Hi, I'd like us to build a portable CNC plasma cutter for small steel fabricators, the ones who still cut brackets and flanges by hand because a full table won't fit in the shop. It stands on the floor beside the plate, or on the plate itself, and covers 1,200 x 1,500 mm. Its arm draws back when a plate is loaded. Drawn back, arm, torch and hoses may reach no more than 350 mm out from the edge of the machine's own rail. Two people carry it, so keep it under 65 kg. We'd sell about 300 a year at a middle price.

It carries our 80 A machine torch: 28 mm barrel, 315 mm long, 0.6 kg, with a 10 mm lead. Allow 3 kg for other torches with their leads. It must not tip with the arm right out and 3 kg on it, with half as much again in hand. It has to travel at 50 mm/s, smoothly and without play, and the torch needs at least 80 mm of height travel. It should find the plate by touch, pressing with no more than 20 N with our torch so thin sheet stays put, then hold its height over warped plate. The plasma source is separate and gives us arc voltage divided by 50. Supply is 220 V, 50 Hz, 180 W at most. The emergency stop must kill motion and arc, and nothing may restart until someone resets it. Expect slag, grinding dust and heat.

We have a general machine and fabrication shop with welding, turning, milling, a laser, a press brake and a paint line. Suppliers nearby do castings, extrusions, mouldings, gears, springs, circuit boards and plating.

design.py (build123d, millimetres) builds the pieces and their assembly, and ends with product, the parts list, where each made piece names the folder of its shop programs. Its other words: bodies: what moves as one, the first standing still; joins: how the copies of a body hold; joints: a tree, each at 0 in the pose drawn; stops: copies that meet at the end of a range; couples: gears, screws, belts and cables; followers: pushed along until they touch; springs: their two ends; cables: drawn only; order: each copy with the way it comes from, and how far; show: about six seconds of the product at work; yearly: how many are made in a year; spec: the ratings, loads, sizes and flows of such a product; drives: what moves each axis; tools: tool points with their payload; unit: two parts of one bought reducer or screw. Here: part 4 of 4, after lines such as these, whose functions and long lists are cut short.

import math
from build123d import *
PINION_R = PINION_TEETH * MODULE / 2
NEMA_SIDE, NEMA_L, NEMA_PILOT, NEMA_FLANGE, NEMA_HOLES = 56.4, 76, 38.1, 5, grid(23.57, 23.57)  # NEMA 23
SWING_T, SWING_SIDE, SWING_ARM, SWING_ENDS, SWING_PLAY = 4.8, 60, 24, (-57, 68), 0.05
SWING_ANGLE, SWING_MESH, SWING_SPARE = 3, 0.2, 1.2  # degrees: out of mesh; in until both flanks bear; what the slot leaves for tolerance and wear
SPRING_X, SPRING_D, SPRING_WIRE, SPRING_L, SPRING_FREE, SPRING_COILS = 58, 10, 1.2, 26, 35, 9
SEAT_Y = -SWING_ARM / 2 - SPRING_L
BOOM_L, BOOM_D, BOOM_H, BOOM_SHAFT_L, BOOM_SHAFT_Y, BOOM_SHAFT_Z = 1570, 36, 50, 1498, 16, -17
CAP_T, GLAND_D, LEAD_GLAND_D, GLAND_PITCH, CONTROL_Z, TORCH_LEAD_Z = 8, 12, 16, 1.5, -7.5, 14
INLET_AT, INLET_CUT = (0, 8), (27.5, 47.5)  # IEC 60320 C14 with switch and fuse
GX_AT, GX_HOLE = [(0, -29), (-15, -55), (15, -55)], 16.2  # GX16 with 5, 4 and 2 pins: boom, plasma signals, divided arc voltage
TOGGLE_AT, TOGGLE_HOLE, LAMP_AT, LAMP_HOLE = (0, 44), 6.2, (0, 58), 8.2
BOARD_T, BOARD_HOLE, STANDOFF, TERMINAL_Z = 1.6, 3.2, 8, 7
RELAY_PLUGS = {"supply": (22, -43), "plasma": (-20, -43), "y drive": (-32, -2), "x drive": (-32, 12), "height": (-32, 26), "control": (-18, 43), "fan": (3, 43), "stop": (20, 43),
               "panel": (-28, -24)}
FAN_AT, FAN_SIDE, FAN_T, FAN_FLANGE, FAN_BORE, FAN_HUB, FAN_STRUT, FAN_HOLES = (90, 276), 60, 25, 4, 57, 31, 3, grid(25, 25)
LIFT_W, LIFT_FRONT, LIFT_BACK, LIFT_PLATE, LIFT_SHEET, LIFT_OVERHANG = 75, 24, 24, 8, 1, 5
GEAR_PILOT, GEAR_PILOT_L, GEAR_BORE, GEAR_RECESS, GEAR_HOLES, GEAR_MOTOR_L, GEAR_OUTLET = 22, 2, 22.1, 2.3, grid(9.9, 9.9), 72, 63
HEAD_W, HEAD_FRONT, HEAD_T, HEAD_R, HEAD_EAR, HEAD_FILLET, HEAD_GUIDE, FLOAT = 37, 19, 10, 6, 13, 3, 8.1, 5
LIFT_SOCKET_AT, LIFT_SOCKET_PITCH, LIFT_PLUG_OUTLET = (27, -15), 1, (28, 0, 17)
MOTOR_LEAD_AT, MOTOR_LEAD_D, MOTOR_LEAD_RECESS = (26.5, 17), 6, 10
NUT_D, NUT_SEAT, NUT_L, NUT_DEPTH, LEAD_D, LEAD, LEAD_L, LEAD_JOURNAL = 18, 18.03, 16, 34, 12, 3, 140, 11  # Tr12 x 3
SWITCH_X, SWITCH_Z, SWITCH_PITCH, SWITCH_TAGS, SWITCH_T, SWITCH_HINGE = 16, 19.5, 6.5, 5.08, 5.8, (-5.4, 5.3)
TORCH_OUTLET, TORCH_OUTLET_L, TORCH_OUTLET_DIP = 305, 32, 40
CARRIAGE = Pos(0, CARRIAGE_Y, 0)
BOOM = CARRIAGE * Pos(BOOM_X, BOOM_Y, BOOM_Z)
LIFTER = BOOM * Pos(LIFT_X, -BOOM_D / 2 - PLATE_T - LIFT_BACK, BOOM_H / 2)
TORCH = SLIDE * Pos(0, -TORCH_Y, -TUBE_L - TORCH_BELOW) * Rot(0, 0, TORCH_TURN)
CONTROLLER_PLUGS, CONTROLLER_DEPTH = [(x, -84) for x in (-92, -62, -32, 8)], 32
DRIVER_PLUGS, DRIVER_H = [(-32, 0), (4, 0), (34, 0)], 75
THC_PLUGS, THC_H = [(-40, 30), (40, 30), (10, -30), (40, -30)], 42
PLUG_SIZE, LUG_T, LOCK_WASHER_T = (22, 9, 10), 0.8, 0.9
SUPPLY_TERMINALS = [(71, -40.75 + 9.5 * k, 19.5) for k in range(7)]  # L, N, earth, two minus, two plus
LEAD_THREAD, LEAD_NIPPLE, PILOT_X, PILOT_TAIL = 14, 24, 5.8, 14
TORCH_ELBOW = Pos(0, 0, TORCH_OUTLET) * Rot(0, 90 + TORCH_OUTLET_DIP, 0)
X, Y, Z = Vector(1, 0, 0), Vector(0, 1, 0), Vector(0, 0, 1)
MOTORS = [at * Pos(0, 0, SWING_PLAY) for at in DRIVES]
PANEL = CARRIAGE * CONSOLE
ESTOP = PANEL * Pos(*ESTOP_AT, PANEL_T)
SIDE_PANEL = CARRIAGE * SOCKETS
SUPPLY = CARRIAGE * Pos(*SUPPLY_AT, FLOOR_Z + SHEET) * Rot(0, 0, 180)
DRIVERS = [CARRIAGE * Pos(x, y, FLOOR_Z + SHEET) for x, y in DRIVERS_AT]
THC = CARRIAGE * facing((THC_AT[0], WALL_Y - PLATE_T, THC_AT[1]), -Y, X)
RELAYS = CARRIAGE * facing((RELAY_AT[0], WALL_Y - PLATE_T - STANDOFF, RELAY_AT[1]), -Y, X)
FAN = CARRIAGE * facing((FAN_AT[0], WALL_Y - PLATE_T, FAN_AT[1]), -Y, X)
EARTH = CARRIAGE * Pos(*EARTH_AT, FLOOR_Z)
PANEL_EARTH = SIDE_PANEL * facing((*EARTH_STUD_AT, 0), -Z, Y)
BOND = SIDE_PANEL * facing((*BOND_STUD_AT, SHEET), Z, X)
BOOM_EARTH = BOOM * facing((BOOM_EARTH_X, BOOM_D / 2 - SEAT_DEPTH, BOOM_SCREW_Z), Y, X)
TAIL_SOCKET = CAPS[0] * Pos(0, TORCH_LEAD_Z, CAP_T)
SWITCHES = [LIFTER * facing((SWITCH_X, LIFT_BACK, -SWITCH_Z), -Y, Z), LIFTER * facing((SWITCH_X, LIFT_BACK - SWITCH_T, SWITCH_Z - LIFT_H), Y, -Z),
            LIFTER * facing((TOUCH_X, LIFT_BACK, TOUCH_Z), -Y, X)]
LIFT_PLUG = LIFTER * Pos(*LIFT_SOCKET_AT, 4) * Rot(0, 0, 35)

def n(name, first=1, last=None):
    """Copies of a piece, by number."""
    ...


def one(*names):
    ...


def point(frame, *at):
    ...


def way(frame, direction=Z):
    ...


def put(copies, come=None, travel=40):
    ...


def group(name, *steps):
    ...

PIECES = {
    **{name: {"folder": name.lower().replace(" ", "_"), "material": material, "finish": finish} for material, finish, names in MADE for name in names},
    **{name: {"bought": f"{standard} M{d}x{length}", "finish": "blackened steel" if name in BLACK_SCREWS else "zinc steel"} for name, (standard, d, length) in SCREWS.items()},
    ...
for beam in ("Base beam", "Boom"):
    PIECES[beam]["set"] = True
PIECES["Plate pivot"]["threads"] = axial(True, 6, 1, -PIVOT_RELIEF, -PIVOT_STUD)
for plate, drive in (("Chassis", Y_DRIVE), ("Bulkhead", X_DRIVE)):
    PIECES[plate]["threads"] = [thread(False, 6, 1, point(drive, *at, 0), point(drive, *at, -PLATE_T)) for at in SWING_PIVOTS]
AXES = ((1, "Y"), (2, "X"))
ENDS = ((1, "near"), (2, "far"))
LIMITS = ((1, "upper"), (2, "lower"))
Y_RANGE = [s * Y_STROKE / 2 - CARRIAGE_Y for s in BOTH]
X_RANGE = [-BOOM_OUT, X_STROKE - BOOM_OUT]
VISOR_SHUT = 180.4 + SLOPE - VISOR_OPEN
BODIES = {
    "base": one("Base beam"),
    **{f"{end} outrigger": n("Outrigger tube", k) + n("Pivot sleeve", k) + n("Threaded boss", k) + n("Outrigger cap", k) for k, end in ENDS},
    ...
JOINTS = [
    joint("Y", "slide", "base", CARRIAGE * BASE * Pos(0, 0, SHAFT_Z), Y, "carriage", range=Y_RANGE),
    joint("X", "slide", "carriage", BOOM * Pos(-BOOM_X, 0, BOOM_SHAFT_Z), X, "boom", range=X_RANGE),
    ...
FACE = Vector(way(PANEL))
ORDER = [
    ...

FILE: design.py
    group("console", put(one("Hood")), put(one("Left side"), -X), put(one("Right side"), X), put(one("Recess plate"), Y), put(n("Clinch nut", 3, 6), -X), put(n("Panel clinch nut", 1, 4), -FACE),
          put(one("Hinge bar"), FACE), put(n("Hinge bar screw", 1, 2), -FACE),
          group("controller", put(one("Controller", "Screen", "Keys", "Controller plugs")), put(one("Stop button", "Stop button head"), FACE), put(one("Stop button ring"), -FACE)),
          put(["@controller"], FACE, 60), put(n("Panel screw", 1, 4), FACE)),
    put(["@console"], Z, 280), put(one("Apron"), -Y), put(n("Front screw", 1, 2), -Y), put(n("Housing screw", 1, 2), -X), put(n("Housing screw", 6, 7), X),
    put(one("Boom cover"), Z), put(n("Housing screw", 11, 13), Z), put(one("Visor"), Z), put(n("Visor screw", 1), -X), put(n("Visor screw", 2), X),
    put(n("Shield spacer", 1, 4) + n("Shield pad", 1, 2), X), put(one("Heat shield"), X), put(n("Shield screw", 1, 4), X),
    group("tail cap", put(n("Boom cap", 1)), put(n("Gland", 1), X), put(one("Torch lead coupling"), -X), put(one("Torch lead nut"), -X)), put(["@tail cap"], -X), put(n("Cap screw", 1, 3), -X),
    group("tip cap", put(n("Boom cap", 2)), put(one("Torch lead gland"), X), put(n("Gland", 2), X)), put(["@tip cap"], X), put(n("Cap screw", 4, 6), X),
    group("lifter",
          put(one("Lifter top")), put(n("Guide rod", 1, 2), -Z), put(one("Lifter socket", "Lead grommet"), Z),
          group("floating head", put(one("Bearing housing")), put(one("Screw bearing", "Screw bearing inner ring"), -Z), put(one("Coupling"), -Z), put(one("Circlip"), Z),
                put(one("Lift motor", "Lift motor shaft"), Z), put(n("Bearing washer", 1, 4), -Z), put(n("Lift motor screw", 1, 4), -Z),
                put(one("Coupling set screw"), -Y), put(one("Striker nut"), Z, 100), put(one("Striker screw"), Z, 100)),
          put(["@floating head"], Z, 50), put(n("Rod washer", 1, 2), Z, 15), put(n("Rod screw", 1, 2), Z, 15),
          group("slide", put(one("Slider")), put(n("Rod bush", 1, 2), -Z), put(one("Push tube"), -Z), put(one("Core plug"), -Z),
                put(one("Lead screw", "Lead nut"), Z, 100), put(one("Trip screw"), Y), put(n("Nut set screw", 1), -Y), put(n("Nut set screw", 2), Y)),
          put(["@slide"], -Z, 130), put(one("Cross pin"), -Y),
          group("lifter bottom", put(one("Lifter bottom")), put(one("Tube bush"), Z)), put(["@lifter bottom"], -Z, 100),
          group("lifter back", put(one("Lifter back")), *[put(n("Limit switch", k) + n("Limit lever", k), -Y) for k in (1, 2)], put(one("Touch switch", "Touch lever"), -Y),
                put(n("Switch screw", 1, 6), -Y)),
          put(["@lifter back"], Y), put(n("Lifter plate screw", 1, 4), Y),
          put(one("Lifter cover"), -Y, 60), put(n("Lifter cover screw", 1, 2), -X), put(n("Lifter cover screw", 3, 4), X),
          put(one("Torch arm"), -Z), put(n("Arm set screw", 1), Y), put(n("Arm set screw", 2), X)),
    put(["@lifter"], -Y), put(n("Lifter bolt", 1, 2), Y, 60),
    put(one("Torch", "Torch nozzle", "Torch cap"), Z, 100), put(one("Clamp screw"), X),
    put(one("Lifter plug"), Z, 90), put(one("Boom plug"), -X),
    put(n("Earth lug", 3), -X), put(n("Earth washer", 3), -X), put(n("Earth nut", 2), -X), put(n("Earth lug", 4), Y), put(n("Earth washer", 4), Y), put(n("Earth screw", 2), Y),
]


def via(*rows, frame=CARRIAGE, body="carriage"):
    """Points of a cable, each x, y, z and its heading there."""
    return [[body, point(frame, x, y, z), way(frame, heading)] for x, y, z, heading in rows]


def cable(d, colour, *stretches):
    return {"d": d, "finish": f"{colour} rubber", "through": [p for stretch in stretches for p in stretch]}


def supply(k, heading):
    return via((*SUPPLY_TERMINALS[k], heading), frame=SUPPLY)


def relays(plug, heading, x=0):
    return via((RELAY_PLUGS[plug][0] + x, RELAY_PLUGS[plug][1], TERMINAL_Z, heading), frame=RELAYS)


def driver(k, plug, heading):
    return via((*DRIVER_PLUGS[plug], DRIVER_H + PLUG_SIZE[2], heading), frame=DRIVERS[k])


def height(plug, heading):
    return via((*THC_PLUGS[plug], THC_H + PLUG_SIZE[2], heading), frame=THC)


def controller(plug):
    return via((*CONTROLLER_PLUGS[plug], -CONTROLLER_DEPTH - PLUG_SIZE[2], -Z), frame=PANEL)


def socket(at, depth, up=0):
    return via((at[0], at[1] + up, -depth, -Z), frame=SIDE_PANEL)


def stepper(k):
    return via((0, -NEMA_SIDE / 2 - 4, 8 - NEMA_L, -Y), frame=MOTORS[k])


def on_boom(*rows):
    return via(*rows, frame=BOOM, body="boom")


def in_lifter(*rows):
    return via(*rows, frame=LIFTER, body="boom")


def limit(k, tag, heading):
    """A microswitch's tags from the hinge: -1 common, 0 normally open, 1 normally closed."""
    return via((tag * SWITCH_TAGS, -5, SWITCH_T / 2, heading), frame=SWITCHES[k], body="boom")


TIP = BOOM_L / 2 + CAP_T
WIRE_X = LIFT_W / 2 - LIFT_SHEET - 1.2  # between slider and cover

# 220 V, 0.8 A: inlet with a slow 3.15 A fuse and two-pole switch > power supply; earth > its own screw on the chassis, the supply, and a stud on the socket plate.
#   From a second stud there, a 2.5 mm2 wire that is tied along the boom cable earths boom and lifter.
# 24 V, 6.5 A: power supply > relay board > 1 A fuse > controller (0.4 A), fan (0.08 A), pilot lamp and the relays' coils, always on.
# 24 V switched, 4.7 A: relays K1 and K3 in series > soft-start transistor > a 2.5 A fuse each >
#   X and Y drivers (1.5 A each; 2.8 A a phase to each stepper), height controller (1.7 A with the lift motor at its limit).
# Stop circuit: stop button > release switch > holding contacts of K1 and K3 > their coils, the coil of arc start relay K2, and the controller's ready input.
#   Once it has dropped, only the release switch's spring-return position pulls it in again.
# Lift motor: height controller's bridge > boom socket > boom cable > lifter socket > both limit switches, each bridged by a diode > motor.
# Plate sensing: the touch switch, held down and wired to its normally open tag, opens as the floating head lifts > lifter socket > boom cable > height controller. No arc potential reaches this cable.
# Arc voltage: the plasma source's own 50:1 divider > two pin socket (6 V at most) > height controller. Arc start (K2) and arc transfer: four pin socket > relay board > controller.
# Cutting current (80 A), air (5 bar) and pilot arc (20 A): plasma source, a machine of its own > two-pole socket in the boom's tail >
#   torch lead (10 mm2 round a 5 mm bore, and a 2.5 mm2 pilot wire in the same sheath) > electrode and nozzle.
# The fan draws air in by the vents, away from the torch, and carries off about 75 W at a rise of 11 K. There are no brakes or encoders.
CABLES = [
    *[cable(2.4, colour, socket(INLET_AT, 30, up), via((x, 128, 150, (0, -0.5, -1)), (x, 97, 112, -Y), (x, 78, 112, -Y), (x - 46, 20, 118, -Y), (x - 46, -55 - 9 * k, 128, -Y), (-86, -94 - 9.5 * k, 128, X)), supply(k, -Z))
      for k, (colour, up, x) in enumerate((("brown", 12, -62), ("blue", 0, -66)))],
    cable(2.4, "green", socket(INLET_AT, 30, -12), via((-80, 148, 135, -Z), (-76, 150, 115, -Z)), via((-18, 0, 2.5, X), frame=EARTH)),
    cable(2.4, "green", socket(INLET_AT, 30, -12), via((12, 0, -42, X), (20, 18, -18, (0, 1, 1.5)), frame=SIDE_PANEL), via((-18, 0, 2.5, X), frame=PANEL_EARTH)),
    cable(2.4, "green", via((-18, 0, 2.5, -X), frame=EARTH), via((-70, 130, 100, (0, -1, 0.3)), (-70, 97, 108, -Y), (-70, 78, 108, -Y), (-116, 20, 118, -Y), (-116, -75, 128, -Y), (-86, -113, 128, X)), supply(2, -Z)),
    *[cable(2.8, colour, supply(k, Z), via((-52, y, 131, X), (60, y, 131, X), (105 + x, y + 50, 131, Y)), relays("supply", -Z, x)) for colour, k, y, x in (("black", 4, -132, 5.08), ("red", 5, -142, -5.08))],
    cable(4, "red", relays("x drive", Z), via((51, 0, 196, -Y), (5, -50, 200, -X), (-17, -54, 199, -X)), driver(0, 1, -Z)),
    cable(4, "red", relays("y drive", Z), via((48, 30, 182, (-0.2, -1, 0.3)), (10, -16, 197, -X), (-18, -12, 197, -X)), driver(1, 1, -Z)),
    cable(4, "red", relays("height", Z), via((51, 34, 204, -Y), (24, 8, 206, -X)), height(1, -Z)),
    cable(5, "grey", controller(3), via((35, -12, 220, (1, 0.5, -0.2)), (65, 35, 217, Y)), relays("control", -Z)),
    cable(4, "grey", controller(0), driver(0, 0, -Z)),
    cable(4, "grey", controller(1), driver(1, 0, -Z)),
    cable(4, "grey", controller(2), via((-58, -4, 212, (-1, 0.7, -0.5))), height(0, -Z)),
    cable(3.5, "yellow", via((4, 0, -34, -Z), frame=ESTOP), via((95, -30, 215, Y)), relays("stop", -Z)),
    *[cable(1.6, colour, via((side, -FAN_SIDE / 2, 1.5, -Y), frame=FAN), via((89 + side, 70, 235, -Y), (87 + side, 52, 227, -Z)), relays("fan", -Z, x))
      for colour, side, x in (("red", -0.9, -3.81), ("black", 0.9, 0))],
    cable(4, "black", stepper(0), via((15, 0, 163, Z), (21, -4, 178, Z), (7, -7, 192, -X)), driver(1, 2, -Z)),
    cable(4, "black", stepper(1), via((0, 10, 219, -Y), (-5, -30, 212, (0, -1, -0.4))), driver(0, 2, -Z)),
    cable(4, "black", socket(GX_AT[0], 12), via((-80, 140, 135, (1, -0.2, -0.2)), (-36, 134, 122, (1, -0.3, -0.3)), (-4, 98, 110, -Y), (-4, 78, 110, -Y), (-34, 32, 110, -Y), (-34, 17, 125, Z)), height(2, -Z)),
    cable(4, "black", socket(GX_AT[1], 12), via((-36, 158, 112, X), (4, 98, 110, -Y), (4, 78, 110, -Y), (36, 38, 112, X), (63, 58, 131, Y)), relays("plasma", -Z)),
    cable(3, "grey", socket(GX_AT[2], 12), via((-70, 124, 122, X), (-14, 116, 120, (1, -0.5, -0.2)), (0, 97, 115, -Y), (0, 78, 115, -Y), (-4, 32, 112, -Y), (-4, 18, 126, Z)), height(3, -Z)),
    *[cable(2.6, "yellow", socket(at, 16), via((-88, 146, at[1] + 145, (0.6, 0, -1)), (-40, 138, 112, (1, -0.3, -0.4)), (x, 98, 104.5, -Y), (x, 78, 104.5, -Y), (34, 36, 126 + x, (1, 0, 1)), (55 + x, 58, 150, Y)), relays("panel", -Z, x))
      for at, x in ((TOGGLE_AT, -1.9), (LAMP_AT, 1.9))],
    cable(7, "black", via((*GX_AT[0], 20, Z), (*GX_AT[0], 44, Z), frame=SIDE_PANEL), via((-262, 150, 100, (-0.3, -0.4, -1))),
          on_boom((-372, -290, -276, (-0.5, -1, 0)), (-570, -420, -276, -X), (-770, -220, -262, (-0.5, 1, 0.3)), (-848, -10, -130, Z), (-TIP - 3, 0, CONTROL_Z, X), (-TIP + 40, 0, CONTROL_Z, X),
                  (TIP - 40, 0, CONTROL_Z, X), (TIP + 24, 0, CONTROL_Z, X), (TIP + 58, -20, 18, (0, -0.3, 1))), via((*LIFT_PLUG_OUTLET, -X), frame=LIFT_PLUG, body="boom")),
    cable(4, "black", via((-18, 0, 2.5, -X), frame=BOND), via((-156, 200, 141, -X), (-205, 165, 137, (-1, -0.35, -0.25)), (-268, 154, 101, (-0.3, -0.4, -1))),
          on_boom((-375, -289, -270, (-0.5, -1, 0)), (-570, -421, -270, -X), (-776, -222, -259, (-0.5, 1, 0.3)), (-855, -8, -130, Z), (-812, 22, -4, (1, 0.1, 0.45))),
          via((-18, 0, 2.5, X), frame=BOOM_EARTH, body="boom")),
    cable(10, "black", via((0, 0, -LEAD_NIPPLE, -Z), frame=TAIL_SOCKET, body="boom"),
          on_boom((TIP - 40, 0, TORCH_LEAD_Z, X), (TIP + 26, 0, TORCH_LEAD_Z, X), (TIP + 102, 24, -2, (1, 0.6, -0.6)), (TIP + 130, 60, -76, -Z), (TIP + 82, 8, -146, (-1, -1.15, 0)),
                  (TIP + 30, -54, -74, (-0.2, -0.25, 1))),
          via((0, 0, TORCH_OUTLET_L, -Z), frame=TORCH * TORCH_ELBOW, body="torch slide")),  # the loop hangs behind the torch and takes up the lift
    cable(2.6, "red", via((PILOT_X, 0, -PILOT_TAIL, -Z), (PILOT_X, 0, -LEAD_NIPPLE + 3, -Z), (3.4, 0, -LEAD_NIPPLE - 20, -Z), frame=TAIL_SOCKET, body="boom")),  # the pilot wire enters the lead's sheath
    *[cable(1.6, colour, in_lifter((LIFT_SOCKET_AT[0] + 2, LIFT_SOCKET_AT[1] + y, -6, -Z), *bends), limit(k, 1, Y))
      for k, colour, y, bends in ((0, "red", 2, [(WIRE_X, -2, -17, Y), (WIRE_X, 12, -17, Y)]), (1, "blue", -2, [(WIRE_X, -14, -60, -Z), (WIRE_X, -9, -100, (0, 1, -1)), (WIRE_X, 12, -118, Y)]))],
    *[cable(1.6, "grey", in_lifter((LIFT_SOCKET_AT[0] - 2, LIFT_SOCKET_AT[1] + 2 * s, -6, -Z), (14, -21, -22 + s, -X), (-26, -20, -34 + s, -X), (-WIRE_X, -9, -38 + s, Y), (-WIRE_X, 11, -41 + s, Y),
                                   (-27, 20, -42 + s, X)), limit(2, tag, Y)) for s, tag in ((-1, 0), (1, -1))],

    *[cable(1.6, "black", limit(k, -1, -Y), via((0, s, z, Z), (0, s, 4, Z), (24, s - 16, 46, Z), frame=LIFTER * Pos(*MOTOR_LEAD_AT), body="boom"),
            via((21, s, HEAD_T + GEAR_OUTLET, -X), frame=LIFTER, body="floating head")) for k, z, s in ((0, -16, 0.85), (1, -98, -0.85))],
]

TURNS_PER_MM = math.degrees(1 / PINION_R)
CUT_HEIGHT = 3 - TORCH.position.Z

product = {
    "name": "Portable CNC plasma cutter, retractable boom, 1200 x 1500",
    "yearly": 300,
    "pieces": PIECES,
    "bodies": BODIES,
    "joins": [
        *[[f"{shaft}-{k}", beam, "crimp"] for shaft, beam in (("Base shaft", "Base beam-1"), ("Boom shaft", "Boom-1")) for k in (1, 2)],  # laid in from the side, then the grooves' lips are rolled down
        *[[f"{name}-{k}", f"Outrigger tube-{k}", "weld"] for name in ("Pivot sleeve", "Threaded boss", "Outrigger cap") for k in (1, 2)],  # TIG
        *[[side, "Hood-1", "weld"] for side in one("Left side", "Right side", "Recess plate")],  # TIG, dressed flush
        *[[f"Stop pad-{k}", f"Travel stop-{k}", "glue"] for k in range(1, 5)],
        *[[copy, into, "press"] for copies, into in ((n("Dowel", 1, 2), "Chassis-1"), (n("Dowel", 3, 4), "Bulkhead-1"), (n("Clinch nut", 1, 2), "Tray-1"),
                                                     (n("Panel clinch nut", 1, 4), "Hood-1"), (n("Panel clinch nut", 5, 8), "Left rear side-1"), (n("Earth stud", 1, 2), "Socket plate-1"),
                                                     (n("Clinch nut", 3, 6), "Right side-1"), (one("Push tube"), "Slider-1"), (n("Guide rod", 1, 2), "Lifter top-1"),
                                                     (one("Tube bush") + n("Guide rod", 1, 2), "Lifter bottom-1"),
                                                     (one("Screw bearing inner ring", "Cross pin"), "Coupling-1")) for copy in copies],
        *[[bush, "Slider-1", "glue"] for bush in n("Rod bush", 1, 2)],  # retaining compound, cured with the bushes on their rods
        ["Circlip-1", "Coupling-1", "snap"],
        ["Shield pad-1", "Right rear side-1", "glue"], ["Shield pad-2", "Right side-1", "glue"],
        ["Warning plate-1", "Boom-1", "glue"],
        ["Core plug-1", "Push tube-1", "press"],  # it goes in domed and is struck flat, which spreads it
        ["Mains inlet-1", "Socket plate-1", "snap"], ["Lead grommet-1", "Lifter top-1", "snap"], *[[grommet, "Bulkhead-1", "snap"] for grommet in n("Bulkhead grommet", 1, 2)],
        ["Torch-1", "Torch arm-1", "clamp"],
    ],
    "joints": JOINTS,
    "stops": [
        *[{"joint": "Y", "at": at, "between": n("Stop dog", k) + n("Stop pad", k)} for k, at in enumerate(Y_RANGE, 1)],
        *[{"joint": "X", "at": at, "between": [f"Stop pad-{k}", "Stop post-1"]} for at, k in zip(X_RANGE, (4, 3))],
        *[{"joint": f"{axis} motor", "at": SWING_ANGLE, "between": n("Motor plate", k) + n("Plate pivot", 2 * k)} for k, axis in AXES],
        {"joint": "float", "at": 0, "between": one("Bearing housing", "Lifter top")}, {"joint": "float", "at": FLOAT, "between": one("Bearing housing", "Rod washer")},
        {"joint": "visor", "at": 0, "between": one("Visor", "Boom cover")}, {"joint": "visor", "at": VISOR_SHUT, "between": one("Visor", "Controller")},
    ],
    "couples": [
        {"follows": "Y pinion", "drive": "Y", "ratio": TURNS_PER_MM, "between": ["Pinion-1", "Base rack-1"]},
        {"follows": "X pinion", "drive": "X", "ratio": TURNS_PER_MM, "between": ["Pinion-2", "Boom rack-1"]},
        {"follows": "lead screw", "drive": "Z", "ratio": -360 / LEAD, "between": one("Lead screw", "Lead nut"), "unit": True},
        *[{"follows": f"roller {k}", "drive": "Y" if k < 5 else "X", "between": [f"Track roller-{k}", shaft], "friction": True}
          for k, shaft in enumerate(2 * ["Base shaft-1"] + 2 * ["Base shaft-2"] + 2 * ["Boom shaft-2"] + 2 * ["Boom shaft-1"], 1)],
    ],
    "followers": [
        *[{"joint": f"{end} limit", "between": n("Limit lever", k) + one("Trip screw"), "toward": -1} for k, end in LIMITS],
        {"joint": "touch lever", "between": one("Touch lever", "Striker screw"), "toward": -1},
        *[{"joint": f"{end} detent", "between": n("Plunger ball", k) + n("Pivot sleeve", k), "toward": -1} for k, end in ENDS],
    ],
    "springs": [{"copy": f"Mesh spring-{k}", "from": ["carriage", point(MOTORS[k - 1], SPRING_X, SEAT_Y, SWING_T / 2)],
                 "to": [f"{axis} motor", point(MOTORS[k - 1], SPRING_X, SEAT_Y + SPRING_L, SWING_T / 2)]} for k, axis in AXES],
    "drives": [
        *[{"joint": axis, "by": n("Stepper motor", k) + n("Stepper shaft", k), "rated": 95, "peak": 170, "speed": 58.4} for k, axis in AXES],
        {"joint": "Z", "by": one("Lift motor", "Lift motor shaft"), "rated": 200, "peak": 320, "speed": 25},  # 0.3 N m, or 0.47 at the current limit, on a lead of 3; a third is useful
    ],
    "tools": [{"on": "Torch nozzle-1", "at": point(TORCH), "payload_kg": 3}],
    "cables": CABLES,
    "order": ORDER,
    "show": [
        {"move": {"Z": 45}, "seconds": 0.6}, {"move": {"X": -400, "Y": -450}, "seconds": 0.8}, {"move": {"Z": CUT_HEIGHT}, "seconds": 0.6},
        *[{"move": move, "seconds": 0.9, "steady": True} for move in ({"X": 500}, {"Y": Y_RANGE[1]}, {"X": -400}, {"Y": -450})],
        {"move": {"Z": 45}, "seconds": 0.5}, {"move": {"X": 0, "Y": 0, "Z": 0}, "seconds": 0.8},
    ],
    "spec": {"grams": 53000, "volts": 220, "watts": 180},
}
